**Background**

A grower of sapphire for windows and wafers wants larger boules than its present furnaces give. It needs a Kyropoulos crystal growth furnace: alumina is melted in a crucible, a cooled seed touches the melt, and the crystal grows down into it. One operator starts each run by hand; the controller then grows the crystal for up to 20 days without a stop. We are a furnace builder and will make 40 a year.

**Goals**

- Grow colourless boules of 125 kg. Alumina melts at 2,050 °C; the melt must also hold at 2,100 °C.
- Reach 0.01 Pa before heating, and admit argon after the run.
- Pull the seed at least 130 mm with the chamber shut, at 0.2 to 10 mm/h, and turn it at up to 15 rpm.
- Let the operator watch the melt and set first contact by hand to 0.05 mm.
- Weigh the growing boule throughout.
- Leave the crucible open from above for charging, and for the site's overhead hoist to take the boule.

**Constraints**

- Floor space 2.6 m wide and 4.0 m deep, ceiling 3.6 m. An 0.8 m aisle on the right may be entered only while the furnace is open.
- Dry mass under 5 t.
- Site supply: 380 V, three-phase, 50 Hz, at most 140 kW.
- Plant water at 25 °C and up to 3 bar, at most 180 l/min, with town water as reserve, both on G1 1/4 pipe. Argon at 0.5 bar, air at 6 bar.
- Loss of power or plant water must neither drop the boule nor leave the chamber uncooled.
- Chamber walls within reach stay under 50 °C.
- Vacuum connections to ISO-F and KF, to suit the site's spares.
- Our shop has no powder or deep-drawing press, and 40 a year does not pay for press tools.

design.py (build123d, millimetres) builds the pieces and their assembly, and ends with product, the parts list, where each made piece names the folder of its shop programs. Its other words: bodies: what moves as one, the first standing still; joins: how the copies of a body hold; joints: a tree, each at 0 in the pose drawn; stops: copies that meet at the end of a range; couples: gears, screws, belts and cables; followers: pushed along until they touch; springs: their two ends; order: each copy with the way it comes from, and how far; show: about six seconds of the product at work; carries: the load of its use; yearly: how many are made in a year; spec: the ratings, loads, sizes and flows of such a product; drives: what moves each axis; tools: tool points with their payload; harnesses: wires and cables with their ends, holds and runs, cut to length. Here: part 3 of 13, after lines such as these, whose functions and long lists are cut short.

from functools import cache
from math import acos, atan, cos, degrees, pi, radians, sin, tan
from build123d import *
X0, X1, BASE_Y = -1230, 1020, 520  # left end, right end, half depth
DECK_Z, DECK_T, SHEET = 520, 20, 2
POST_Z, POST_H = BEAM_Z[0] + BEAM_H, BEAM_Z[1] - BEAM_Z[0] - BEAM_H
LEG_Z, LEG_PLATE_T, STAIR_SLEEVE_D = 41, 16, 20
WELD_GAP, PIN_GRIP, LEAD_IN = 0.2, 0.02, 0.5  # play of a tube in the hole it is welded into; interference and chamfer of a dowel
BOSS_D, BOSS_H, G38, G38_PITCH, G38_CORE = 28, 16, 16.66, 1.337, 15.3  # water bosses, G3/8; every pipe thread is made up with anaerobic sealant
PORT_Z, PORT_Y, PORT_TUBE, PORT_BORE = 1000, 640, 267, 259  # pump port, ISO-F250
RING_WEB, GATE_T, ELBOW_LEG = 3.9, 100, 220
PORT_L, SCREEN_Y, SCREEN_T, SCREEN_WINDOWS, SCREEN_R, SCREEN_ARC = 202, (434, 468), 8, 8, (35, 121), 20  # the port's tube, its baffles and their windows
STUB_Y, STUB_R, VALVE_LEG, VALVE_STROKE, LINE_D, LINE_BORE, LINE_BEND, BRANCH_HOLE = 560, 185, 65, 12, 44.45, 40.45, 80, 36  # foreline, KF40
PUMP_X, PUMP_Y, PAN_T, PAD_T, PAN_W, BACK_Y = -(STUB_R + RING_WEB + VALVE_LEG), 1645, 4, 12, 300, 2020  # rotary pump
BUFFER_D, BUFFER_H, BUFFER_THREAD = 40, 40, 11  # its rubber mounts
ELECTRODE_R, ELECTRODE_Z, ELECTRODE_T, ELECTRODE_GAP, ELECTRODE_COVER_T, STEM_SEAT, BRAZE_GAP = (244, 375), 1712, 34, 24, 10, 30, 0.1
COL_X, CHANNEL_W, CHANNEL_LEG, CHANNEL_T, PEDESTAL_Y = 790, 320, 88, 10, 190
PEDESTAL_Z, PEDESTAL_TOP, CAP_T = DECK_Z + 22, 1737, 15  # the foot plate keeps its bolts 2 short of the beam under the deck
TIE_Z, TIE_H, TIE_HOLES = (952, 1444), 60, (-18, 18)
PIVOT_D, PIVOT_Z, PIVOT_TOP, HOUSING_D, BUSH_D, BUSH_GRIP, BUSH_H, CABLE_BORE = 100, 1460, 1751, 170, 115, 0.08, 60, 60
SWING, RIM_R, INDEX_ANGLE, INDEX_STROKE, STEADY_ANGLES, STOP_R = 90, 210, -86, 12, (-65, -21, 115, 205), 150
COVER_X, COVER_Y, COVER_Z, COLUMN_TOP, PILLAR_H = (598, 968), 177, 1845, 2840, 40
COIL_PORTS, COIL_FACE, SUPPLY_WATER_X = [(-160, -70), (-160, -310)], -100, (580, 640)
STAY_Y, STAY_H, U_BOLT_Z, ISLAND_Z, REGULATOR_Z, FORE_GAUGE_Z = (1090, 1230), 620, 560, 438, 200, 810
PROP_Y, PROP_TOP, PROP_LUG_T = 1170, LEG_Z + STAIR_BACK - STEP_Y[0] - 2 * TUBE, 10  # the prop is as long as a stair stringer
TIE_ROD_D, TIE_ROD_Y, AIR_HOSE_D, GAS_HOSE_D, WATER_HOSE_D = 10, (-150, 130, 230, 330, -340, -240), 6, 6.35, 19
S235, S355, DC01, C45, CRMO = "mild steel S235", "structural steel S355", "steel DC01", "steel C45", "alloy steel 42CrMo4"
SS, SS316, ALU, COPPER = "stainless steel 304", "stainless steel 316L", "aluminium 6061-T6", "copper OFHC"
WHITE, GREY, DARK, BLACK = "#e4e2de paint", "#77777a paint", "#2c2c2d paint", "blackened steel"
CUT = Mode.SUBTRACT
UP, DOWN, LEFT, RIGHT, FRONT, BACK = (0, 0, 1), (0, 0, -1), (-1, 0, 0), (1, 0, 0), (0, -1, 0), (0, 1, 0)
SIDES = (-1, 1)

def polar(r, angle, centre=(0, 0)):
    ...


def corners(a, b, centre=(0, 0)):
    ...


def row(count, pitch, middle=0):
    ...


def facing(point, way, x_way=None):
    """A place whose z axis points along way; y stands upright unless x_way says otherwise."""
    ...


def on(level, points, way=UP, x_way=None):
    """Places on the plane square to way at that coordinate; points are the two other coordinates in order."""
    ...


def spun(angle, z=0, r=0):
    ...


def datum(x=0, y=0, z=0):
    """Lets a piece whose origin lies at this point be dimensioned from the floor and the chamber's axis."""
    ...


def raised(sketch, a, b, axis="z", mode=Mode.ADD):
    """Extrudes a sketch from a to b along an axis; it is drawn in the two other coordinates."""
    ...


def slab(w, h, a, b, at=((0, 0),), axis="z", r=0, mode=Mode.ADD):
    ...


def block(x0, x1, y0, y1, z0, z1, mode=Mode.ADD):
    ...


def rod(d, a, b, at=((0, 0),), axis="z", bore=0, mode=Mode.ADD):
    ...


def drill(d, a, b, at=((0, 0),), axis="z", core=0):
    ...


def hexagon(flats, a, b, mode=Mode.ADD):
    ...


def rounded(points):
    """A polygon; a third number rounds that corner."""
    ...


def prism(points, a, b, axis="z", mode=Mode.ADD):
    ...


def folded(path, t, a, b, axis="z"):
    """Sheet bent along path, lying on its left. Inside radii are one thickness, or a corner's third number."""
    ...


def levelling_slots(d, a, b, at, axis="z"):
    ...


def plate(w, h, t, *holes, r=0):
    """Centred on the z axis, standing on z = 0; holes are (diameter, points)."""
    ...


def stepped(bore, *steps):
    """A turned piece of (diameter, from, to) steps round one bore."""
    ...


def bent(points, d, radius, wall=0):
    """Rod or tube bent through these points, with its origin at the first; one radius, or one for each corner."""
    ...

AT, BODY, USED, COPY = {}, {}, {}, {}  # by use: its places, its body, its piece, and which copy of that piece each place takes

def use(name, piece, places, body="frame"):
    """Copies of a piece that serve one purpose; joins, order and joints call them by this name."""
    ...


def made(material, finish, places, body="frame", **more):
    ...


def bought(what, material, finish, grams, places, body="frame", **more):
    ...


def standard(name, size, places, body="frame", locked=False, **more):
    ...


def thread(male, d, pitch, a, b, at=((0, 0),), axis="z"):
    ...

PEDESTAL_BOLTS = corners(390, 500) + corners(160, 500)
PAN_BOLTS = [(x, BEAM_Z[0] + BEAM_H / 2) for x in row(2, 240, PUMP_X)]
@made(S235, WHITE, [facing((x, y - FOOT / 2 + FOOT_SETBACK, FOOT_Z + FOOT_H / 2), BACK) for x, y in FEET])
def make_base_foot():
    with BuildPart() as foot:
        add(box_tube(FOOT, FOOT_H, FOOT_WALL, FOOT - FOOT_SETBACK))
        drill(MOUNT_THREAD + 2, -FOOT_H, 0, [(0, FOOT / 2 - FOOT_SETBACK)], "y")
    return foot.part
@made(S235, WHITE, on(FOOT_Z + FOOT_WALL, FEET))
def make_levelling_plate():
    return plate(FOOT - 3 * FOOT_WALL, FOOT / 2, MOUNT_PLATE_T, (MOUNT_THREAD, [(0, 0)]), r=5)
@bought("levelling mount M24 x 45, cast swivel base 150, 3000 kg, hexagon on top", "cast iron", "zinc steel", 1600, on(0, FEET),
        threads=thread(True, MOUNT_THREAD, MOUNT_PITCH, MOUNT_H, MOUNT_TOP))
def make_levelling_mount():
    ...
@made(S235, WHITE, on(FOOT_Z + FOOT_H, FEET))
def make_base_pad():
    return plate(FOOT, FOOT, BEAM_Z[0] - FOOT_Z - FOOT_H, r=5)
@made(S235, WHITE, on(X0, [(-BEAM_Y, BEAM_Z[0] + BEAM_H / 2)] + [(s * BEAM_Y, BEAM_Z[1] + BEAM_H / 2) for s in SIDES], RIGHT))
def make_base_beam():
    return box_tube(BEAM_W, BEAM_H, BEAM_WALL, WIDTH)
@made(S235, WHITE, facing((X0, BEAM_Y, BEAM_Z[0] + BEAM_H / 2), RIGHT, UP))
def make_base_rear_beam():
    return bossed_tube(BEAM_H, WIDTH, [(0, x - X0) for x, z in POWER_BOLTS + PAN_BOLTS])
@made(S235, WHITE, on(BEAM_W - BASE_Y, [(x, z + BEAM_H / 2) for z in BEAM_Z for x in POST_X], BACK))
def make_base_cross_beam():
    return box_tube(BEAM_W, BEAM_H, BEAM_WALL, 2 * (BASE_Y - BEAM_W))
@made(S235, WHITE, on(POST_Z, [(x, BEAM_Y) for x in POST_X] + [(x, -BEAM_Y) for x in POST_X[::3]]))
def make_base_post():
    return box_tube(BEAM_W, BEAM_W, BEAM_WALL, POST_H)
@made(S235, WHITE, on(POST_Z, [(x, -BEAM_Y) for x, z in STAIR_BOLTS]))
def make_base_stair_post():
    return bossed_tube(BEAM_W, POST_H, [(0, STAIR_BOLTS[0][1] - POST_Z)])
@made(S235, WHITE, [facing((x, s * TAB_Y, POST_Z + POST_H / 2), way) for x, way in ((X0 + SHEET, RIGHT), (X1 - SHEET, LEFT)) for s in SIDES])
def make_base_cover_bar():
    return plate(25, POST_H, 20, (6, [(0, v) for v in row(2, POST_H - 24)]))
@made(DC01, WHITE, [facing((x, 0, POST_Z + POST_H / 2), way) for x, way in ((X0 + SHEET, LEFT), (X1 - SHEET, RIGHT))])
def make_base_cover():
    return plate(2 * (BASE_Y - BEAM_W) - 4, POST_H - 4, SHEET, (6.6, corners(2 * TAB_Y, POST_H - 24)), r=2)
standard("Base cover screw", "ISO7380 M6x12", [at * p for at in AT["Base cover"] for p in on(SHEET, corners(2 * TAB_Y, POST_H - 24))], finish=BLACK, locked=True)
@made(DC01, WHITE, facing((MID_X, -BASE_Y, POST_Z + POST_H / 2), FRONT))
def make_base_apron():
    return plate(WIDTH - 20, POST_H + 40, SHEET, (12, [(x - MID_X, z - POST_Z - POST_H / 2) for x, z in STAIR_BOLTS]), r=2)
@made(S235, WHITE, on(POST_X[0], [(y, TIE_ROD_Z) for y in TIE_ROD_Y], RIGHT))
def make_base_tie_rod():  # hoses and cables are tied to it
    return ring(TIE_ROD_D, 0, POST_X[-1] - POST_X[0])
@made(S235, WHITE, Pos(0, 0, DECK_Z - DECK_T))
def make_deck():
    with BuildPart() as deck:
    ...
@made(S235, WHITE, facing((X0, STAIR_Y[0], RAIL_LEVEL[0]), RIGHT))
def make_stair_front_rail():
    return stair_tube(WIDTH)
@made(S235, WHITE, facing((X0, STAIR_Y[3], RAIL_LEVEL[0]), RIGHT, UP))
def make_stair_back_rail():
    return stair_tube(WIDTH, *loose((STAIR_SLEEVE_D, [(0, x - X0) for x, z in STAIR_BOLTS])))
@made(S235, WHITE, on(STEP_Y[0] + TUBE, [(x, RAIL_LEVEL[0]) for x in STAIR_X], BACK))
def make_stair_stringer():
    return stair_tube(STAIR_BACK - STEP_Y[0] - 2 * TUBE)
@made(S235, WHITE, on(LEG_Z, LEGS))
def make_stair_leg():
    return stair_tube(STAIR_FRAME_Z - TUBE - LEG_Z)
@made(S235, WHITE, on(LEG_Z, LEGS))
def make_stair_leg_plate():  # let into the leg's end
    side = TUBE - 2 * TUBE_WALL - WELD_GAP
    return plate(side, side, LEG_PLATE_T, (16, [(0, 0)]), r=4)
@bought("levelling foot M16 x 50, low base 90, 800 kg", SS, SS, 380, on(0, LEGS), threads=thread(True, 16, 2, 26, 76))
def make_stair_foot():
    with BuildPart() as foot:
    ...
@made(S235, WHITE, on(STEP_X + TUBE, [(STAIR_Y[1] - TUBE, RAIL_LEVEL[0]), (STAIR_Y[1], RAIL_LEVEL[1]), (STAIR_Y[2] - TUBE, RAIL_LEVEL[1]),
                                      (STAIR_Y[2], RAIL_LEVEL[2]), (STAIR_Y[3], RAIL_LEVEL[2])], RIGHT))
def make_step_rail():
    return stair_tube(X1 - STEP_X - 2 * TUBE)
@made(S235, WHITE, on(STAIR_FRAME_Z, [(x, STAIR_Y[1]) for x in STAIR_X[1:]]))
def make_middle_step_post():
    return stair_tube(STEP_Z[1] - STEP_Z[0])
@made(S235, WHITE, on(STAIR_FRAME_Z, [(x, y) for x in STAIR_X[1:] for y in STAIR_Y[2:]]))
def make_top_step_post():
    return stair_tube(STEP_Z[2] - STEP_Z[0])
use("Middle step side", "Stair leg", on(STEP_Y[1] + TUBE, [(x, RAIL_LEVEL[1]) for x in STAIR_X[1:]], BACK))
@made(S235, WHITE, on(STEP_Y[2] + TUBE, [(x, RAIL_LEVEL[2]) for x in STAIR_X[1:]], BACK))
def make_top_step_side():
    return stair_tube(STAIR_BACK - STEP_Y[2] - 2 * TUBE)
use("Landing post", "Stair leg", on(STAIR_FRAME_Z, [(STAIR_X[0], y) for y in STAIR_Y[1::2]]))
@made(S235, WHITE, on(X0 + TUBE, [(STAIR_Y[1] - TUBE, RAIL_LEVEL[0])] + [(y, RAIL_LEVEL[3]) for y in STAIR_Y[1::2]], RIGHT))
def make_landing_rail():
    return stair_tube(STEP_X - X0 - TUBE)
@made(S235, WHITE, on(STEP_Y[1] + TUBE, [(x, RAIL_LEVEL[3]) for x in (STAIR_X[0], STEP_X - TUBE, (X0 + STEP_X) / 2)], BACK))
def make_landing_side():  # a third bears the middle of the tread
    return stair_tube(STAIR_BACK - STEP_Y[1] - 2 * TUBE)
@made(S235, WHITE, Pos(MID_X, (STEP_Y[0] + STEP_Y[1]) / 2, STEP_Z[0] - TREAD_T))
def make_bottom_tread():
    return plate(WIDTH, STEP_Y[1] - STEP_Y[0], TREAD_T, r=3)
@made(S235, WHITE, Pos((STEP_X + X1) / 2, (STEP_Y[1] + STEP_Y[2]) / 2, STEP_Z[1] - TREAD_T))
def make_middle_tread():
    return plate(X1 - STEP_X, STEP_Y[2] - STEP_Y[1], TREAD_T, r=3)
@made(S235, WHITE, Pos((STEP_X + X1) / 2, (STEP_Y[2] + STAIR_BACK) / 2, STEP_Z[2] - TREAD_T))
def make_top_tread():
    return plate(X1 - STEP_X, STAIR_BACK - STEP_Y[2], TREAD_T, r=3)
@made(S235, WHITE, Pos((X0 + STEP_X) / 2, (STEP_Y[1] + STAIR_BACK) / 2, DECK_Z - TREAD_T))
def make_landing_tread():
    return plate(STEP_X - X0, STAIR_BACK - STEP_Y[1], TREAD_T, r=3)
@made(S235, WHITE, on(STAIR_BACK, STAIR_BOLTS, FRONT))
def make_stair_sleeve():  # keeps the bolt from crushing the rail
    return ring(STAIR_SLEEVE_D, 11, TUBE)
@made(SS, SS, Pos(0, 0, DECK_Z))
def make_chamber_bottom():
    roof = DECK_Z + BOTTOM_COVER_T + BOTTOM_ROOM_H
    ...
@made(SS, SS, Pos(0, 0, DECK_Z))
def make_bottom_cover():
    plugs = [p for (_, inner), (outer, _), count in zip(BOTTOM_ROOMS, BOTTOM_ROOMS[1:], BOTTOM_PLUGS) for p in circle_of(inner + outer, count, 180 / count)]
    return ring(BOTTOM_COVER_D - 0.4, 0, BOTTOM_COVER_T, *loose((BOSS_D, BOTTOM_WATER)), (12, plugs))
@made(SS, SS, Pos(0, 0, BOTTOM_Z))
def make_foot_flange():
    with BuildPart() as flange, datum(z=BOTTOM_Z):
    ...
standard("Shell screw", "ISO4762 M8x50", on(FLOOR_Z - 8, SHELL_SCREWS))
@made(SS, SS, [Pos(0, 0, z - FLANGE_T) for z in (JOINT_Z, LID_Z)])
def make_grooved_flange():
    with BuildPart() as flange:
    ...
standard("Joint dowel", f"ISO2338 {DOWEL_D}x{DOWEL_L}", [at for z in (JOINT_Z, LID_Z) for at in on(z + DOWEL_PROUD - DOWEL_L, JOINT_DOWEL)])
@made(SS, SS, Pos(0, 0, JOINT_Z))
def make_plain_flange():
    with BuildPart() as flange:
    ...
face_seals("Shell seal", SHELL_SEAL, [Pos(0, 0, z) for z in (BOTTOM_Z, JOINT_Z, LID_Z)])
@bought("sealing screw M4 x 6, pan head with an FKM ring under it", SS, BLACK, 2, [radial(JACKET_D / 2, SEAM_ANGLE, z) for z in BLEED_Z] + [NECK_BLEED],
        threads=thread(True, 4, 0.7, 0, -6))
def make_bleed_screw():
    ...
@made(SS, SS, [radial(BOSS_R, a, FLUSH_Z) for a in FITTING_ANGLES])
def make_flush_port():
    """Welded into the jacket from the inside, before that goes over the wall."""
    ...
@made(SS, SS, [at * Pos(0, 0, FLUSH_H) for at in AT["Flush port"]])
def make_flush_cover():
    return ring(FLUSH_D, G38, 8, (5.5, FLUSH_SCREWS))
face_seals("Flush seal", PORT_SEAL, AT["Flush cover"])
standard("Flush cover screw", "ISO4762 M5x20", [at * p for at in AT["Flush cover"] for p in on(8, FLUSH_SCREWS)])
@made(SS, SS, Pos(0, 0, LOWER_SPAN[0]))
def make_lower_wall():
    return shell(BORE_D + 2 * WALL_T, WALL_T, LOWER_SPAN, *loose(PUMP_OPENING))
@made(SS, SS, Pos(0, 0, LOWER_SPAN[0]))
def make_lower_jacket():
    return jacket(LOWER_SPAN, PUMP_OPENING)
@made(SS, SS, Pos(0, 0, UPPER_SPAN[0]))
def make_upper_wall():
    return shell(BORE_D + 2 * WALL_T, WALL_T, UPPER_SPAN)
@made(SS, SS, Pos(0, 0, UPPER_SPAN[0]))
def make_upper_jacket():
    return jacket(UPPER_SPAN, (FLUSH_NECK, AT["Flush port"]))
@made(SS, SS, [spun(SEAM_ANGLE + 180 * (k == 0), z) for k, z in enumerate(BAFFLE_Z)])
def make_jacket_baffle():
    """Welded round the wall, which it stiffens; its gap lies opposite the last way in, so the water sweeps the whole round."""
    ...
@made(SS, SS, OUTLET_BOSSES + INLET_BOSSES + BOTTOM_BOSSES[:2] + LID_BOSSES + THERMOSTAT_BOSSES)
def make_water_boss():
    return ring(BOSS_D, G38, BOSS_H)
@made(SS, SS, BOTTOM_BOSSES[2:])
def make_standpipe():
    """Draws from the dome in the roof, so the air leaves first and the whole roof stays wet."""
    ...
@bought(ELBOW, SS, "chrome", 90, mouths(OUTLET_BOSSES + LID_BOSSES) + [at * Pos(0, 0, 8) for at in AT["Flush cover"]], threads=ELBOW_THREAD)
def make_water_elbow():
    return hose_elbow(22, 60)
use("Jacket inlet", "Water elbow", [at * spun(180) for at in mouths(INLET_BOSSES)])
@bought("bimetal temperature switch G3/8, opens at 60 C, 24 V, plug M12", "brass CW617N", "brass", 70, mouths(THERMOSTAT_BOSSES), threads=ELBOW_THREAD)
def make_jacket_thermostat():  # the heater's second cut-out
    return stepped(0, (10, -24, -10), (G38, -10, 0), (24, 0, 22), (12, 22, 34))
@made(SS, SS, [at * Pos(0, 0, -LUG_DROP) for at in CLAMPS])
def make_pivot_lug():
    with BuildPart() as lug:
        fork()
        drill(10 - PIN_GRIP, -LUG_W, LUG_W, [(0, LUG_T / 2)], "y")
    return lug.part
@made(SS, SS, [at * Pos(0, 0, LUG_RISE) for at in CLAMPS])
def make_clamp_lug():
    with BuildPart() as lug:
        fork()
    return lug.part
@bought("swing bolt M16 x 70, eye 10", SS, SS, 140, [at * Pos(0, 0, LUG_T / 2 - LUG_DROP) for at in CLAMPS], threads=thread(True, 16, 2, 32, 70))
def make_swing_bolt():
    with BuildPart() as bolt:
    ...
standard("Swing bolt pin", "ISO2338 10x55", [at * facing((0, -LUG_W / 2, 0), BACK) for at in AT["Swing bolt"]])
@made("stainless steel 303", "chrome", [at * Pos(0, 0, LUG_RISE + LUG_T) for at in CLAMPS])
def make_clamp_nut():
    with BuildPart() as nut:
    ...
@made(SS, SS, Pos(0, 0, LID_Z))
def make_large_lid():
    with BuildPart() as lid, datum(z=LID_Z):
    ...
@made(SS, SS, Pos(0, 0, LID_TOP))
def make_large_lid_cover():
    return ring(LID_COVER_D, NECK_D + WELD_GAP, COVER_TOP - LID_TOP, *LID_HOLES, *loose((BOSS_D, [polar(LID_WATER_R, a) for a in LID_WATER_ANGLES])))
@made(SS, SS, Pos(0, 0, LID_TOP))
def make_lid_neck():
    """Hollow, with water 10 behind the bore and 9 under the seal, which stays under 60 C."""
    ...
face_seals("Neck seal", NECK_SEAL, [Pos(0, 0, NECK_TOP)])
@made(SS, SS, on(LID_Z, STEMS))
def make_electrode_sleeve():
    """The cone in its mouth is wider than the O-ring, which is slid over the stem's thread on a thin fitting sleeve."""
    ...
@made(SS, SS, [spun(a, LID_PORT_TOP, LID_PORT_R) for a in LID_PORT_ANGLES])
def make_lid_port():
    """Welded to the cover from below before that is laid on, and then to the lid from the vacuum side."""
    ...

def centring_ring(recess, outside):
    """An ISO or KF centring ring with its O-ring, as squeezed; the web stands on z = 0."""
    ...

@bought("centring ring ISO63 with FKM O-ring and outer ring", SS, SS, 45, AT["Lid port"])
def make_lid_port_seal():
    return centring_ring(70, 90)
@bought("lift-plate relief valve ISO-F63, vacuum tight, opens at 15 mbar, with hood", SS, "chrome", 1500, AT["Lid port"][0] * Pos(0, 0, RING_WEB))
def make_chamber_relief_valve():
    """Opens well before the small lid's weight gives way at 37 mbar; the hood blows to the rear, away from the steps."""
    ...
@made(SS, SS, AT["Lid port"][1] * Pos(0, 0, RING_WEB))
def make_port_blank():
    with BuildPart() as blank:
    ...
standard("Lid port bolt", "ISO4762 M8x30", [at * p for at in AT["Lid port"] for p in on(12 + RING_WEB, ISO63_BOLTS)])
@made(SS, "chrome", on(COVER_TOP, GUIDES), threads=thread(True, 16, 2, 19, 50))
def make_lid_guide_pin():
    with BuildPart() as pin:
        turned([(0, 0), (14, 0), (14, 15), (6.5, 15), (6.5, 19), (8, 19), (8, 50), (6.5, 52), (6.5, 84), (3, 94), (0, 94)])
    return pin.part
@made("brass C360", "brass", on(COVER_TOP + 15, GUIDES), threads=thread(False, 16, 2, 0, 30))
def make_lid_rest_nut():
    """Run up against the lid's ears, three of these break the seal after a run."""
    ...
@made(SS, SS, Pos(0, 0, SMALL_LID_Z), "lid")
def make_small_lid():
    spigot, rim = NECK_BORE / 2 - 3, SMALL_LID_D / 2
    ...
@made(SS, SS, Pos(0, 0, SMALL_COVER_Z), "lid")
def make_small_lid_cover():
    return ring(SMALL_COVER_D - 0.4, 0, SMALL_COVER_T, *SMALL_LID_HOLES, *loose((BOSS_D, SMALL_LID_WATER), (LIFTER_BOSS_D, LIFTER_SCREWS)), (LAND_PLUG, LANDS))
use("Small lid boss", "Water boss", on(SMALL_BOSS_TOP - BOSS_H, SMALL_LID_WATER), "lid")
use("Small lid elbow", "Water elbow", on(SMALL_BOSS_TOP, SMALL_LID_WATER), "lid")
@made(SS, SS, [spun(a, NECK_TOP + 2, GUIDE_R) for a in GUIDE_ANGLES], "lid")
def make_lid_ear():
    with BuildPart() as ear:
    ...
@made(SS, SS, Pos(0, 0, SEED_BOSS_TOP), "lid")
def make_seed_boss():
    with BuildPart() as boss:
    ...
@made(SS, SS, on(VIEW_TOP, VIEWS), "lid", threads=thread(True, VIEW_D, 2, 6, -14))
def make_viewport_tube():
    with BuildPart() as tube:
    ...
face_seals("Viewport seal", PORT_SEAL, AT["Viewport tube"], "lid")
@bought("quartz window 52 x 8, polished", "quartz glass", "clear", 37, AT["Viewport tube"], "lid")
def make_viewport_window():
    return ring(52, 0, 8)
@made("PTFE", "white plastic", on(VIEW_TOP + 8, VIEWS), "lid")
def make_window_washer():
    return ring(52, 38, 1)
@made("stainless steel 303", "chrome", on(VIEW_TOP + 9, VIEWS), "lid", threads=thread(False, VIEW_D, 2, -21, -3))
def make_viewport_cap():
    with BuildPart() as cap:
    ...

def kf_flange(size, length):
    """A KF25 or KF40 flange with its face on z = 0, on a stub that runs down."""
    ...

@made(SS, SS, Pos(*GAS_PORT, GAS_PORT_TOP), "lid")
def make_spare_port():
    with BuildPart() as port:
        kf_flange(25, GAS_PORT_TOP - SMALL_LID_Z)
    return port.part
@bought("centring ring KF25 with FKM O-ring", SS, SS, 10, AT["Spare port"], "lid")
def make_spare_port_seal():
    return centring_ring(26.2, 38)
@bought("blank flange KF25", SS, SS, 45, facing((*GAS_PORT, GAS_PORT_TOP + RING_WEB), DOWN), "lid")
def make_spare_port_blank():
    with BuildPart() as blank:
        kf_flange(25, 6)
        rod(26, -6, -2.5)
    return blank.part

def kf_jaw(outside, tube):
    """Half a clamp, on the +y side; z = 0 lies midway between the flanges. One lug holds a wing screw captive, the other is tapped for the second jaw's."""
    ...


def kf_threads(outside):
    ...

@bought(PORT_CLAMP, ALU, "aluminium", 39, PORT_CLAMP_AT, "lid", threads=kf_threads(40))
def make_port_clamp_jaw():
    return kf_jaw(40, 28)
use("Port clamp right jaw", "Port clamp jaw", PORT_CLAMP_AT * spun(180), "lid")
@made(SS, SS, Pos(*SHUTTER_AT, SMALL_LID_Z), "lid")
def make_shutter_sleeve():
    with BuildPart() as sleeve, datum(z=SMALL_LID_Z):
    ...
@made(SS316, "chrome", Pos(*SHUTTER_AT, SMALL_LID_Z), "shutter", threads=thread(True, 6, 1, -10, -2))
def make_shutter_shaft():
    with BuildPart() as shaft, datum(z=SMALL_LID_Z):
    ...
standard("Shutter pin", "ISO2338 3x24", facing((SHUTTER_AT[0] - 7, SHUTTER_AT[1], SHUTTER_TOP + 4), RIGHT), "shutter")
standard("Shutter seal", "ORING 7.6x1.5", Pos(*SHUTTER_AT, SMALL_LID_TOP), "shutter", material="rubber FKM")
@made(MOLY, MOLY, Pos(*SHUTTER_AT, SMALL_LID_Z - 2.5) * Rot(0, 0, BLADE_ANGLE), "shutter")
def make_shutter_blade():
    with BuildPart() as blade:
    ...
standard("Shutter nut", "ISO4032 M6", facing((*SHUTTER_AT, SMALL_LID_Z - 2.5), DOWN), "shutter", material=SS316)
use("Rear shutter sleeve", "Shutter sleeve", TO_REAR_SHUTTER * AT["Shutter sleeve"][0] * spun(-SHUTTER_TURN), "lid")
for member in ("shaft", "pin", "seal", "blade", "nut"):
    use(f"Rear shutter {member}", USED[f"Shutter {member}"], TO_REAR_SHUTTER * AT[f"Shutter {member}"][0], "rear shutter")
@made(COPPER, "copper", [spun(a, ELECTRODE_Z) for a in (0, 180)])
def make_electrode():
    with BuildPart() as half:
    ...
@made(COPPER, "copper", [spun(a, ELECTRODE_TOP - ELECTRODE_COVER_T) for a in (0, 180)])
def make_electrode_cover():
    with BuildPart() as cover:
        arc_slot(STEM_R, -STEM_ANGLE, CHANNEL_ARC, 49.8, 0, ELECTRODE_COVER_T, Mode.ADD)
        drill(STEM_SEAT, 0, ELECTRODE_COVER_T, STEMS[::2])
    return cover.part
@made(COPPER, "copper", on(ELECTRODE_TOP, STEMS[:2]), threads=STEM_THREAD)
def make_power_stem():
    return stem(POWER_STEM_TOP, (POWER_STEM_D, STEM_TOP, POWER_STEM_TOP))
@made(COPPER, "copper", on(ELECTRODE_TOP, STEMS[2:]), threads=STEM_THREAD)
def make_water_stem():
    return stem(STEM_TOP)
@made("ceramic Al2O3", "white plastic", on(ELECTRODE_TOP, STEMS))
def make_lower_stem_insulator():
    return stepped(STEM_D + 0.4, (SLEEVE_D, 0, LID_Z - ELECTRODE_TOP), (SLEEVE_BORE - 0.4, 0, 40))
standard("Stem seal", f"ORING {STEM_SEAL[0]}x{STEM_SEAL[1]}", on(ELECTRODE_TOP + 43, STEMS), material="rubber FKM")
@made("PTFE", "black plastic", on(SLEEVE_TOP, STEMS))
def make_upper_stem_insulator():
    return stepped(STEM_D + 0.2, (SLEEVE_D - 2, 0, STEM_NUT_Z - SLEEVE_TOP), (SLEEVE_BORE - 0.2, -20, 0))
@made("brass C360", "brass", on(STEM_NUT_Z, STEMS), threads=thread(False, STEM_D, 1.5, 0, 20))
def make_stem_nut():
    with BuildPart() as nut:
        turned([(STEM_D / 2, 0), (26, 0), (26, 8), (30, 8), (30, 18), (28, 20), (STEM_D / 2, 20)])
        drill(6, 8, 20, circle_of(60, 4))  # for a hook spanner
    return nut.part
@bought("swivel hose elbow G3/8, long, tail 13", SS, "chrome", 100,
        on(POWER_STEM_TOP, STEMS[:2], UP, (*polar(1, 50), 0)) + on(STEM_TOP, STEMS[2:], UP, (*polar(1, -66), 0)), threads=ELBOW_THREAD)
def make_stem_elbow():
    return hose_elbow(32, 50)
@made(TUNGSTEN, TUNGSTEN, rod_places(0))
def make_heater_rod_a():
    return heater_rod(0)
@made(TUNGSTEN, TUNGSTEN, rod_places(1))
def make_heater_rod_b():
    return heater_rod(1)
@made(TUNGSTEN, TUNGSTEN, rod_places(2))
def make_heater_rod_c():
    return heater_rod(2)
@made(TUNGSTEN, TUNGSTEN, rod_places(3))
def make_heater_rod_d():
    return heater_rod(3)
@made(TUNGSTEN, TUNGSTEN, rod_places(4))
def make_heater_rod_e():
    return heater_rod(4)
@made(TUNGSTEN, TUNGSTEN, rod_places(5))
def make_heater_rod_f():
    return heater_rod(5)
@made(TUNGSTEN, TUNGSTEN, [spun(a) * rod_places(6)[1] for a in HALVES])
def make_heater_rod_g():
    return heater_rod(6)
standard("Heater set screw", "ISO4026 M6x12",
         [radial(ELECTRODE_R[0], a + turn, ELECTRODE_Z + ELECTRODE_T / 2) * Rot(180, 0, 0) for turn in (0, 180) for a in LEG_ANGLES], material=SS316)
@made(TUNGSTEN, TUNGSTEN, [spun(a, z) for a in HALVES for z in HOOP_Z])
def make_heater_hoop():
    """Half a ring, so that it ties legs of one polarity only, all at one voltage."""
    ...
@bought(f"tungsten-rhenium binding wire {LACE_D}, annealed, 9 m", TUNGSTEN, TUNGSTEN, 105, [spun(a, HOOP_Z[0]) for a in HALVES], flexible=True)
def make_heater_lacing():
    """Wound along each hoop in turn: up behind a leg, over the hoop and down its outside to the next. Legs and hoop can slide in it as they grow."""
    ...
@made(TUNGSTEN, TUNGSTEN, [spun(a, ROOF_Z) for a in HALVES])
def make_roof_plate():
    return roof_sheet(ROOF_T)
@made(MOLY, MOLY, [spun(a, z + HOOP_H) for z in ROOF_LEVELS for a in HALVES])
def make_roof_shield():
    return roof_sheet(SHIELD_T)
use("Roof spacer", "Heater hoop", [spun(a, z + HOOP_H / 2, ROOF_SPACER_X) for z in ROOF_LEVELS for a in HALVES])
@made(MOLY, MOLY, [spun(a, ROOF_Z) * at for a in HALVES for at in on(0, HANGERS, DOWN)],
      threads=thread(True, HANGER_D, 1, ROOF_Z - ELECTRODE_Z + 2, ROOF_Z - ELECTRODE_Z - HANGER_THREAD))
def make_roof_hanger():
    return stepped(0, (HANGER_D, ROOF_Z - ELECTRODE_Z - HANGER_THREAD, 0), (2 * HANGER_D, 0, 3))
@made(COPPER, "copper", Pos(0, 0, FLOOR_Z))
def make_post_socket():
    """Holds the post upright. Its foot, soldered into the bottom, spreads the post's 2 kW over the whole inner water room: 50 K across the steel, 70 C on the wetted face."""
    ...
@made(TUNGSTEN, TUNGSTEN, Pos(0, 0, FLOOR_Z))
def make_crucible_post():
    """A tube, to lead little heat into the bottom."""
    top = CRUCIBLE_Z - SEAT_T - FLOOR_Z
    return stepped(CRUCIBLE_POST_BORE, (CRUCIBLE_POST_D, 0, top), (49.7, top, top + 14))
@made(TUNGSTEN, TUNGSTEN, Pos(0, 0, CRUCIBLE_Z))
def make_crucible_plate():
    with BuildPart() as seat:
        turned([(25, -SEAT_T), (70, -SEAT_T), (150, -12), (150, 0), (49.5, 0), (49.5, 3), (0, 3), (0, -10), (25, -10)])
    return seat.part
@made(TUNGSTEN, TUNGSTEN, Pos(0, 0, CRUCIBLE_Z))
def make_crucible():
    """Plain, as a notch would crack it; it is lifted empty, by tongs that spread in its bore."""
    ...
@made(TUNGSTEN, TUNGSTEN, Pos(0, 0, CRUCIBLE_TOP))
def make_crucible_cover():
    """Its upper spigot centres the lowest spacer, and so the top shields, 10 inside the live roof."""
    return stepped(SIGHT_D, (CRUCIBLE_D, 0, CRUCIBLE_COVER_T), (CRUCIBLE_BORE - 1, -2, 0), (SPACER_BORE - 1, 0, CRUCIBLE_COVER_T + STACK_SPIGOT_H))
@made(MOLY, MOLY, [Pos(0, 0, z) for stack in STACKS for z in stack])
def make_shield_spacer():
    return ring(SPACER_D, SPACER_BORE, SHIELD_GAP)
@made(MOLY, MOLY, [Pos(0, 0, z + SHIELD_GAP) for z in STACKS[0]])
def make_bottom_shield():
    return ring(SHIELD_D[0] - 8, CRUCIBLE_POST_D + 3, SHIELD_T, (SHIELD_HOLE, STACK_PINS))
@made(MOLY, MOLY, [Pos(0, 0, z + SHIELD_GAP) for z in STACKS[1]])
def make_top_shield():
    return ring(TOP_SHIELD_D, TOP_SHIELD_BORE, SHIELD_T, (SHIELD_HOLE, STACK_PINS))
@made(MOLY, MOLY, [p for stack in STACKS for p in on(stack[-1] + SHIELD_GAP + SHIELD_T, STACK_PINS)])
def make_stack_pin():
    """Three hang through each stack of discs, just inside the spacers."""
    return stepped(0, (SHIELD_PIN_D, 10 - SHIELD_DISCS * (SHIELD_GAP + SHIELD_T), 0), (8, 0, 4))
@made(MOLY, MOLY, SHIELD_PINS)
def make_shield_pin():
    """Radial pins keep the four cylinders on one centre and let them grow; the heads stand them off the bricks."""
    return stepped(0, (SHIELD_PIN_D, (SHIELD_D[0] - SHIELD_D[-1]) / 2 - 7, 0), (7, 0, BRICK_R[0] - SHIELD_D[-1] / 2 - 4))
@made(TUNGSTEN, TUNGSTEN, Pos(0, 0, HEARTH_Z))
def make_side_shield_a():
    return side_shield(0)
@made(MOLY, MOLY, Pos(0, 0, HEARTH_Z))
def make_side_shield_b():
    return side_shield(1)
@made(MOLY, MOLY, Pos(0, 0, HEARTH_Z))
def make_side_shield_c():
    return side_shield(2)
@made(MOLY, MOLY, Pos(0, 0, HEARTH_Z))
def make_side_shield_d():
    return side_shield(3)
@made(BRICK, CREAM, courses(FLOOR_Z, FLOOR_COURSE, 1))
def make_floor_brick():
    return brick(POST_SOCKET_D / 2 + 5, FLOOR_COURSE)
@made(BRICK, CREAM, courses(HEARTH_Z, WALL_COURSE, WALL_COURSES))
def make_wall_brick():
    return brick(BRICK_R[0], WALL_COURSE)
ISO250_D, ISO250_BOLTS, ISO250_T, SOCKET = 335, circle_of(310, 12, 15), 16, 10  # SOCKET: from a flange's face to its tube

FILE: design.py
GATE_Y = PORT_Y + RING_WEB
ELBOW_Y = GATE_Y + GATE_T + RING_WEB
DIFFUSION_Y, DIFFUSION_Z = ELBOW_Y + ELBOW_LEG, PORT_Z - ELBOW_LEG - RING_WEB
GATE_STROKE, PUMP_Z, PUMP_FEET, PUMP_INLET = 270, PAN_T + PAD_T + BUFFER_H, corners(200, 375), (-230, 375)
PUMP_EXHAUST, LINE_FLANGE_L, STUB_ANGLES = (0, -85, 385), 60, (180, 60, -60)  # stubs for roughing, gauge and argon


@made(SS, SS, facing((0, PORT_Y - SOCKET, PORT_Z), BACK))
def make_pump_port():
    with BuildPart() as port:
        rod(PORT_TUBE, -PORT_L, 0, bore=PORT_BORE)
        with Locations(*[Rot(0, 0, 180 - a) for a in STUB_ANGLES]):
            drill(LINE_D + WELD_GAP, 0, PORT_TUBE, [(0, STUB_Y + SOCKET - PORT_Y)], "x")
    return port.part

@made(COPPER, "copper", [facing((0, y, PORT_Z), BACK) * spun(k * 180 / SCREEN_WINDOWS) for k, y in enumerate(SCREEN_Y)])
def make_port_baffle():
    """Two are brazed into the port where the jacket's water washes it, each covering the other's windows.
    They stay under 150 C and pass a seventh of the lining's 1.7 kW; the chamber is still pumped at 500 l/s."""
    (inner, outer), half = SCREEN_R, SCREEN_ARC / 2
    window = rounded([(*polar(inner, -half), 4), (*polar(outer, -half), 6), (*polar(outer, half), 6), (*polar(inner, half), 4)])
    with BuildPart() as disc:
        rod(PORT_BORE - 2 * BRAZE_GAP, 0, SCREEN_T)
        with PolarLocations(0, SCREEN_WINDOWS):
            raised(window, 0, SCREEN_T, mode=CUT)
    return disc.part


STUB_WAYS = [(cos(radians(a)), 0, sin(radians(a))) for a in STUB_ANGLES]
ROUGHING_PORT, GAUGE_PORT, ARGON_PORT = [facing(Vector(0, STUB_Y, PORT_Z) + Vector(way) * STUB_R, way, FRONT) for way in STUB_WAYS]


@made(SS, SS, [ROUGHING_PORT, GAUGE_PORT, ARGON_PORT])
def make_side_port():
    with BuildPart() as port:
        kf_flange(40, LINE_FLANGE_L)
    return port.part


def iso250_flange(hole):
    with BuildPart() as flange:
        rod(ISO250_D, -ISO250_T, 0, bore=PORT_BORE)  # ISO-F250
        drill(261, -4.5, 0)
        drill(PORT_TUBE + 0.4, -ISO250_T, -SOCKET)
        drill(hole, -ISO250_T, 0, ISO250_BOLTS)
    return flange.part


@made(SS, SS, [facing((0, PORT_Y, PORT_Z), BACK), facing((0, ELBOW_Y, PORT_Z), FRONT)])
def make_pump_flange():
    return iso250_flange(11)


@made(SS, SS, facing((0, DIFFUSION_Y, PORT_Z - ELBOW_LEG), DOWN))
def make_elbow_flange():
    """Tapped M10, so that the diffusion pump is bolted on from below."""
    return iso250_flange(10)


@bought("centring ring ISO250 with FKM O-ring and outer ring", SS, SS, 210, AT["Pump flange"] + AT["Elbow flange"])
def make_pump_seal():
    return centring_ring(261, 290)


@made(SS, SS, [facing((0, DIFFUSION_Y, PORT_Z), FRONT, DOWN), facing((0, DIFFUSION_Y, PORT_Z), DOWN, FRONT)])
def make_elbow_half():
    with BuildPart() as half:
        rod(PORT_TUBE, -PORT_TUBE, ELBOW_LEG - SOCKET, bore=PORT_BORE)
        split(bisect_by=Plane((0, 0, 0), z_dir=(-1, 0, 1)))
    return half.part


GATE, GATE_AT = "vacuum gate valve ISO-F250, air opens, spring shuts, cylinder 80 at 6 bar", facing((0, GATE_Y + GATE_T / 2, PORT_Z), BACK)
GATE_AIR, GATE_AIR_X = (-500, 0), 60  # the push-in fitting that opens it; a spring of 200 to 500 N lifts the plate's 60 N shut


@bought(GATE, SS, SS, 46000, GATE_AT, threads=[t for s in SIDES for t in thread(False, 10, 1.5, s * GATE_T / 2, s * (GATE_T / 2 - 18), ISO250_BOLTS)])
def make_gate_valve_body():
    with BuildPart() as body:
        rod(ISO250_D, -GATE_T / 2, GATE_T / 2)
        prism([(-167, -445), (167, -445), (167, 167, 60), (-167, 167, 60)], -30, 30)
        block(-167, 167, -469, -445, -45, 45)  # bonnet
        rod(90, -862, -469, axis="y")  # air cylinder
        rod(12, 40, GATE_AIR_X, [GATE_AIR], "x", AIR_HOSE_D)
        drill(PORT_BORE, -GATE_T / 2, GATE_T / 2)
        block(-142, 142, -140 - GATE_STROKE, 140, -10.1, 10.1, CUT)
        drill(20.2, -800, 0, axis="y")
        for s in SIDES:
            drill(261, s * GATE_T / 2, s * (GATE_T / 2 - 4.5))
            drill(10, s * GATE_T / 2, s * (GATE_T / 2 - 18), ISO250_BOLTS)
    return body.part


@bought(GATE, SS, SS, 6000, GATE_AT, "gate")
def make_gate_valve_plate():
    with BuildPart() as gate:
        slab(280, 280, -10, 10, r=100)
        rod(19.9, -520, -130, axis="y")
    return gate.part


standard("Gate valve bolt", "ISO4017 M10x35", [at * p for at in AT["Pump flange"][:2] for p in on(-ISO250_T, ISO250_BOLTS, DOWN)])
FORELINE = (PUMP_X, 0, -254)  # mouth of the diffusion pump's KF40 foreline, from the middle of its inlet


@bought("oil diffusion pump ISO-F250, 3000 l/s, with cold cap, 400 V 2400 W", SS, SS, 32000, Pos(0, DIFFUSION_Y, DIFFUSION_Z),
        threads=thread(False, G38, G38_PITCH, COIL_FACE, COIL_FACE + 12, COIL_PORTS, "x"))
def make_diffusion_pump():
    with BuildPart() as pump:
        rod(ISO250_D, -ISO250_T, 0)
        rod(PORT_TUBE, -480, 0)
        rod(290, -560, -470)  # boiler and heater
        for z in row(7, 40, -190):
            rod(PORT_TUBE + 18, z - 5, z + 5)  # cooling coil
        rod(BOSS_D, COIL_FACE, COIL_FACE + 28, COIL_PORTS, "x")
        rod(10, COIL_FACE, 5, COIL_PORTS, "x")
        rod(9, COIL_PORTS[0][0], -PORT_TUBE / 2, [(0, z) for y, z in COIL_PORTS], "y")
        drill(G38, COIL_FACE, COIL_FACE + 22, COIL_PORTS, "x")
        block(135, 185, -40, 40, -555, -485)  # terminal box
        rod(70, FORELINE[0], 0, [(0, -400)], "x")
        rod(76, -445, FORELINE[2] - 30, [FORELINE[:2]])
        with Locations(FORELINE):
            kf_flange(40, 30)
        drill(40, -425, FORELINE[2] - 30, [FORELINE[:2]])
        drill(38, FORELINE[0], 0, [(0, -400)], "x")
        drill(261, -470, 0)
        drill(11, -ISO250_T, 0, ISO250_BOLTS)
    return pump.part


standard("Diffusion pump bolt", "ISO4017 M10x35", [AT["Diffusion pump"][0] * p for p in on(-ISO250_T, ISO250_BOLTS, DOWN)])


@made(S235, WHITE, Pos(PUMP_X, BASE_Y, 0))
def make_pump_skid():
    with BuildPart() as skid, datum(PUMP_X, BASE_Y):
        left, right = row(2, PAN_W, PUMP_X)
        folded([(BASE_Y, POST_Z - 10), (BASE_Y, 0), (BACK_Y, 0)], PAN_T, left + 2 * PAN_T, right - 2 * PAN_T, "x")
        folded([(left, 40), (left, 0), (right, 0), (right, 40)], PAN_T, BASE_Y + 5 * PAN_T, BACK_Y, "y")
        levelling_slots(11, BASE_Y, BASE_Y + PAN_T, PAN_BOLTS, "y")
    return skid.part


use("Pump pad", "Supply pad", [Pos(PUMP_X + x, PUMP_Y + y, PAN_T) * spun(180 * (y < 0)) for x, y in PUMP_FEET])


@bought(f"rubber buffer mount {BUFFER_D} x {BUFFER_H} M10, stud {BUFFER_THREAD} mm and tapped hole, 45 Shore A, 85 N/mm", "rubber NR bonded to steel", "black rubber", 95,
        on(PAN_T + PAD_T, [(PUMP_X + x, PUMP_Y + y) for x, y in PUMP_FEET]),
        threads=thread(True, 10, 1.5, 0, -BUFFER_THREAD) + thread(False, 10, 1.5, BUFFER_H, BUFFER_H - BUFFER_THREAD))
def make_pump_mount():
    """On four of these the pump sinks 2.3 and swings at 10 Hz, so a quarter of its 24 Hz shake reaches the skid; only its hose joins it to the foreline."""
    with BuildPart() as mount:
        rod(BUFFER_D, 0, BUFFER_H)
        rod(10, -BUFFER_THREAD, 0)
        drill(10, BUFFER_H - BUFFER_THREAD, BUFFER_H)
    return mount.part


@bought("rotary vane pump 65 m3/h, KF40, 400 V 2200 W", "aluminium and steel", GREY, 80000, Pos(PUMP_X, PUMP_Y, PUMP_Z))
def make_rotary_pump():
    y, z = PUMP_INLET
    with BuildPart() as pump:
        slab(250, 50, 0, 12, [(0, y) for y in row(2, 375)])
        block(-70, 70, -212, 212, 12, 50)
        slab(170, 280, -375, -20, [(0, 180)], "y", r=25)  # oil box
        rod(150, -20, 50, [(0, 160)], "y")
        rod(180, 50, 375, [(0, 160)], "y")  # motor
        block(-50, 50, 130, 240, 230, 295)  # terminal box
        block(-30, 30, y + 30, y + 90, 320, z + 30)  # inlet head
        with Locations(facing((0, y, z), FRONT), Pos(PUMP_EXHAUST)):
            kf_flange(40, 65)
        drill(40, y, y + 80, [(0, z)], "y")
        drill(40, 260, z, [(0, y + 60), PUMP_EXHAUST[:2]])
        block(-25, 25, y + 35, PUMP_EXHAUST[1] + 25, 220, 270, CUT)  # way through the stages
        drill(11, 0, 12, PUMP_FEET)
    return pump.part


standard("Rotary pump bolt", "ISO4017 M10x20", [AT["Rotary pump"][0] * p for p in on(12, PUMP_FEET)])
standard("Pump skid bolt", "ISO4017 M10x20", on(BASE_Y + PAN_T, PAN_BOLTS, BACK))


# ---- Foreline: the rotary pump roughs the chamber through one valve and backs the diffusion pump through the other

VALVE_SEAT, VALVE_TOP, LINE_Y, HOSE_L = 40, 215, 1130, 100
ANGLE_VALVE = "bellows angle valve KF40, spring shut, air cylinder 50"
ROUGHING_AT = facing((-STUB_R - RING_WEB, STUB_Y, PORT_Z), LEFT, BACK)
FORELINE_PORT = AT["Diffusion pump"][0] * Pos(FORELINE) * Rot(0, 0, 180)
BACKING_HOSE = FORELINE_PORT * Pos(0, 0, RING_WEB + HOSE_L)
BACKING_AT = BACKING_HOSE * spun(-90, RING_WEB)
VALVE_OUTLETS = [facing((at * Pos(VALVE_LEG, 0, VALVE_LEG)).position, BACK) for at in (ROUGHING_AT, BACKING_AT)]
HOSE_AT = facing((PUMP_X, PUMP_Y + PUMP_INLET[0] - RING_WEB, PUMP_Z + PUMP_INLET[1]), BACK)
LINE_ENDS = [at * Pos(0, 0, RING_WEB) * Rot(180, 0, 0) for at in VALVE_OUTLETS] + [HOSE_AT * Pos(0, 0, -HOSE_L - RING_WEB)]
LINE_WELDS = [tuple((at * Pos(0, 0, -LINE_FLANGE_L)).position)[1:] for at in LINE_ENDS]
LINE_PATH = [(PUMP_X, y, z) for y, z in (LINE_WELDS[0], (LINE_Y, PORT_Z), (LINE_Y, LINE_WELDS[2][1]), LINE_WELDS[2])]
BRANCH_L, BRANCHES = LINE_Y - LINE_WELDS[1][0], [facing((PUMP_X, LINE_Y, z), way) for z, way in ((LINE_WELDS[1][1], FRONT), (FORE_GAUGE_Z, BACK))]
FORE_GAUGE_PORT, EXHAUST_PORT = BRANCHES[1] * Pos(0, 0, BRANCH_L + LINE_FLANGE_L), AT["Rotary pump"][0] * Pos(PUMP_EXHAUST) * spun(90)
LINE_JOINTS = [GAUGE_PORT, ROUGHING_PORT, FORELINE_PORT, *VALVE_OUTLETS, LINE_ENDS[2] * spun(90), HOSE_AT * spun(90), ARGON_PORT, FORE_GAUGE_PORT, EXHAUST_PORT, BACKING_HOSE]

@bought(ANGLE_VALVE, "stainless steel and aluminium", SS, 900, [])
def make_angle_valve():
    """The seat's port looks down from z = 0, the side port to +x."""
    with BuildPart() as body:
        rod(64, VALVE_SEAT - 3, 95)
        slab(64, 64, 95, 103, r=4)  # bonnet
        rod(62, 103, 205)  # air cylinder
        rod(12, 205, VALVE_TOP, bore=AIR_HOSE_D)  # push-in fitting
        with Locations(facing((0, 0, 0), DOWN), facing((VALVE_LEG, 0, VALVE_LEG), RIGHT)):
            kf_flange(40, 45)
        drill(40, 0, VALVE_LEG, [(0, VALVE_LEG)], "x")
        drill(40, 0, VALVE_SEAT)
        drill(59, VALVE_SEAT, 92)
        drill(10.1, 92, 150 + VALVE_STROKE)
    return body.part


@bought(ANGLE_VALVE, SS, SS, 140, [])
def make_angle_valve_poppet():
    return stepped(0, (48, VALVE_SEAT, VALVE_SEAT + 6), (10, VALVE_SEAT, 150))


use("Roughing valve", "Angle valve", ROUGHING_AT)
use("Roughing poppet", "Angle valve poppet", ROUGHING_AT, "roughing poppet")
use("Backing valve", "Angle valve", BACKING_AT)
use("Backing poppet", "Angle valve poppet", BACKING_AT, "backing poppet")


@made(SS, SS, Pos(LINE_PATH[0]))
def make_foreline_pipe():
    with BuildPart() as pipe:
        add(bent(LINE_PATH, LINE_D, LINE_BEND, (LINE_D - LINE_BORE) / 2))
        with datum(*LINE_PATH[0]), Locations(*BRANCHES):
            drill(BRANCH_HOLE, 0, LINE_D)
    return pipe.part


@made(SS, SS, BRANCHES)
def make_foreline_branch():
    with BuildPart() as branch:
        rod(LINE_D, 6, BRANCH_L, bore=LINE_BORE)
        drill(LINE_D, -LINE_D, LINE_D, axis="y")  # saddle
    return branch.part


use("Foreline flange", "Side port", LINE_ENDS + [FORE_GAUGE_PORT])


@bought("corrugated pump connector KF40, 100 long", SS316, SS, 190, HOSE_AT)
def make_pump_hose():
    with BuildPart() as hose:
        with Locations(Pos(), facing((0, 0, -HOSE_L), DOWN)):
            kf_flange(40, 20)
        rod(41, 20 - HOSE_L, -20, bore=40)
        for z in row(9, 6, -HOSE_L / 2):
            rod(52, z - 1, z + 1, bore=40)
    return hose.part


use("Backing hose", "Pump hose", BACKING_HOSE)  # takes up the 2 by which the diffusion pump's arm may miss the welded line


@bought("wide range gauge KF40, Pirani and cold cathode, 24 V 2 W", "stainless steel and aluminium", "grey paint", 640, GAUGE_PORT * Pos(0, 0, RING_WEB))
def make_vacuum_gauge():
    with BuildPart() as gauge:
        with Locations(Rot(180, 0, 0)):
            kf_flange(40, 30)
        rod(63, 30, 100)
        slab(31, 12.5, 100, 106)  # plug
    return gauge.part


use("Foreline gauge", "Vacuum gauge", FORE_GAUGE_PORT * Pos(0, 0, RING_WEB))


def line_unit(d, top):
    """The can of a unit on a KF40 stub, whose face looks down from z = 0."""
    with Locations(Rot(180, 0, 0)):
        kf_flange(40, 30)
    rod(d, 30, top)


INLET_VALVE_TOP = 76


@bought("vacuum-tight gas inlet valve KF40, hose 6.35, normally shut, 24 V 10 W, plug M12", SS, SS, 520, ARGON_PORT * spun(-90, RING_WEB))
def make_gas_inlet_valve():
    with BuildPart() as valve:
        line_unit(46, 60)
        rod(32, -68, -15, [(0, 45)], "x")  # coil
        rod(12, -80, -68, [(0, 45)], "x")
        hexagon(14, 60, INLET_VALVE_TOP)
        drill(GAS_HOSE_D, 64, INLET_VALVE_TOP)
    return valve.part


@bought("oil mist filter KF40, 65 m3/h", "aluminium and steel", GREY, 2600, EXHAUST_PORT * Pos(0, 0, RING_WEB))
def make_mist_filter():
    with BuildPart() as can:
        line_unit(130, 230)
        rod(140, 60, 72)
        with Locations((0, 0, 260)):
            kf_flange(40, 30)
        drill(40, 30, 230)
    return can.part


@bought("centring ring KF40 with FKM O-ring", SS, SS, 16, LINE_JOINTS)
def make_line_seal():
    return centring_ring(41.2, 52)


LINE_CLAMP, LINE_CLAMPS = "two-jaw clamp for KF40 flanges, with two captive wing screws", [at * Pos(0, 0, RING_WEB / 2) for at in LINE_JOINTS]


@bought(LINE_CLAMP, ALU, "aluminium", 47, LINE_CLAMPS, threads=kf_threads(55))
def make_line_clamp_jaw():
    return kf_jaw(55, LINE_D)


use("Line clamp right jaw", "Line clamp jaw", [at * spun(180) for at in LINE_CLAMPS])

# ---- A prop takes the weight of gate, elbow and diffusion pump off the chamber's port

PROP_AT = (0, PROP_Y)


@made(SS, SS, Pos(*PROP_AT, PROP_TOP))
def make_prop_lug():
    root = DIFFUSION_Y + 110 - PROP_Y
    with BuildPart() as lug:
        prism([(-70, root), (70, root), (30, 30, 10), (-30, 30, 10)], 0, PROP_LUG_T)
        drill(PORT_TUBE, 0, PROP_LUG_T, [(0, DIFFUSION_Y - PROP_Y)])
        drill(18, 0, PROP_LUG_T)
    return lug.part


use("Pump prop", "Stair stringer", Pos(*PROP_AT, LEG_Z))
use("Prop plate", "Stair leg plate", [Pos(*PROP_AT, z) for z in (LEG_Z, PROP_TOP - LEG_PLATE_T)])
use("Prop foot", "Stair foot", Pos(PROP_AT))
standard("Prop bolt", "ISO4017 M16x40", Pos(*PROP_AT, PROP_TOP + PROP_LUG_T))


# ---- A stay on the skid holds the foreline, and carries the air for the three vacuum valves

STAY_X, AIR_Y, U_BOLT_LEGS = PUMP_X - LINE_D / 2 - PAN_T, sum(STAY_Y) / 2, [(y, U_BOLT_Z) for y in row(2, LINE_D + 6, LINE_Y)]
AIR_HOLES, ISLAND_PORTS, ISLAND_FACE, AIR_AXIS = [(u, 11) for u in row(2, 70)], [(u, -18) for u in row(3, 16, -8)], 36, 15
AIR_SCREWS = [(AIR_Y + u, z + v) for z in (ISLAND_Z, REGULATOR_Z) for u, v in AIR_HOLES]
AIR_REACH = 42  # from the middle of either unit to the mouth of the fitting that joins them


@made(S235, WHITE, Pos(STAY_X, STAY_Y[0], PAN_T))
def make_foreline_stay():
    with BuildPart() as stay, datum(STAY_X, STAY_Y[0], PAN_T):
        folded([(STAY_X + PAN_T, STAY_Y[0]), (STAY_X + PAN_T, STAY_Y[1]), (STAY_X - 60, STAY_Y[1])], PAN_T, PAN_T, STAY_H)
        levelling_slots(6.6, STAY_X, STAY_X + PAN_T, U_BOLT_LEGS, "x")
        drill(4, STAY_X, STAY_X + PAN_T, AIR_SCREWS, "x")
    return stay.part


@bought("U-bolt M6 for pipe 44.5", SS, SS, 36, Pos(PUMP_X, LINE_Y, U_BOLT_Z), threads=thread(True, 6, 1, -15, -40, [(y - LINE_Y, 0) for y, z in U_BOLT_LEGS], "x"))
def make_foreline_bolt():
    r = LINE_D / 2 + 3
    with BuildPart() as bolt:
        with BuildSketch(Plane.YZ), Locations((-r, 0)):
            Circle(3)
        revolve(axis=Axis.Z, revolution_arc=180)
        rod(6, -40, 0, [(s * r, 0) for s in SIDES], "x")
    return bolt.part


standard("Foreline nut", "ISO4032 M6", on(STAY_X, U_BOLT_LEGS, LEFT))


@bought("valve island, one 5/2 and two 3/2 spring-return valves, push-in 6, 24 V 3 W, CAN with terminator, plug M12", "aluminium and steel", "aluminium", 430,
        facing((STAY_X, AIR_Y, ISLAND_Z), LEFT))
def make_valve_island():
    with BuildPart() as island:
        slab(82, 60, 0, 6, r=3)
        block(-29, 29, -30, 30, 6, 26)
        block(-32, 32, -28, -8, 6, 26)
        slab(15, 62, 26, 52, [(u, 27) for u in row(3, 18)], r=2)  # valves
        rod(12, 26, ISLAND_FACE, ISLAND_PORTS, bore=AIR_HOSE_D)
        rod(12, -AIR_REACH, -30, [(0, AIR_AXIS)], "y", AIR_HOSE_D)
        rod(12, 30, AIR_REACH, [(0, AIR_AXIS)], "y")  # plug
        drill(4.5, 0, 6, AIR_HOLES)
    return island.part


@bought("air filter-regulator with gauge and coupling plug, 6 bar, push-in 6", "aluminium and steel", "grey paint", 320, facing((STAY_X, AIR_Y, REGULATOR_Z), LEFT))
def make_air_regulator():
    with BuildPart() as regulator:
        slab(82, 36, 0, 6, r=3)
        slab(40, 40, 6, 66, r=4)
        rod(34, -100, -20, [(0, 46)], "y")  # bowl
        rod(28, 20, 62, [(0, 46)], "y")  # knob
        rod(38, 66, 84)  # gauge
        rod(12, 20, AIR_REACH, [(0, AIR_AXIS)], "y", AIR_HOSE_D)
        rod(12, 20, 55, [(0, 46)], "x", 7)  # the shop's air comes in here
        drill(4.5, 0, 6, AIR_HOLES)
    return regulator.part


standard("Air unit screw", "ISO4762 M4x12", on(STAY_X - 6, AIR_SCREWS, LEFT))


# ======== Pedestal: two facing channels between gusseted plates

COL = (COL_X, 0)
CAP_Z = PEDESTAL_TOP - CAP_T
PIVOT_SCREWS = [polar(RIM_R, s * a) for a in (20, 75, 105, 160) for s in SIDES]
TIE_X = CHANNEL_W / 2 - CHANNEL_T
GUSSETS = [((COL_X + i * CHANNEL_W / 2, j * (PEDESTAL_Y - 5)), (i, 0, 0)) for i in SIDES for j in SIDES] + [((COL_X, j * PEDESTAL_Y), (0, j, 0)) for j in SIDES]


@made(S235, DARK, Pos(*COL, DECK_Z))
def make_pedestal_foot():
    return plate(450, 580, PEDESTAL_Z - DECK_Z, (18, PEDESTAL_BOLTS), (120, [(0, 0)]), r=5)


@made(S235, WHITE, [facing((COL_X, s * PEDESTAL_Y, PEDESTAL_Z), UP, (-s, 0, 0)) for s in SIDES], inside=DARK)
def make_pedestal_channel():
    with BuildPart() as channel:
        block(-CHANNEL_W / 2, CHANNEL_W / 2, 0, CHANNEL_LEG, 0, CAP_Z - PEDESTAL_Z)
        block(-TIE_X, TIE_X, CHANNEL_T, CHANNEL_LEG, 0, CAP_Z - PEDESTAL_Z, CUT)
    return channel.part


@made(S235, GREY, Pos(*COL, CAP_Z))
def make_pedestal_cap():
    return plate(470, 560, CAP_T, (HOUSING_D + 2, [(0, 0)]), (11, PIVOT_SCREWS), (16, corners(410, 500)), r=5)  # the corner holes take lifting eyes


def gusset(height):
    with BuildPart() as rib:
        prism([(0, 0), (62, 0), (62, 6), (5, height), (0, height)], -5, 5, "y")
    return rib.part


@made(S235, DARK, [facing((*p, PEDESTAL_Z), UP, way) for p, way in GUSSETS])
def make_foot_gusset():
    return gusset(125)


@made(S235, GREY, [facing((*p, CAP_Z), DOWN, way) for p, way in GUSSETS])
def make_cap_gusset():
    return gusset(105)


@made(S235, GREY, [facing((COL_X + s * TIE_X, 0, z + TIE_H / 2), (-s, 0, 0)) for s in SIDES for z in TIE_Z])
def make_pedestal_tie():
    return plate(300, TIE_H, 10, (6, [(u, 0) for u in TIE_HOLES]))


# ---- Argon panel, behind the pedestal's right opening

GAS_STUDS = [(y, z + TIE_H / 2) for y in TIE_HOLES for z in TIE_Z]
GAS_X, GAS_Z = COL_X + TIE_X - 10 - PILLAR_H, (sum(TIE_Z) + TIE_H) / 2
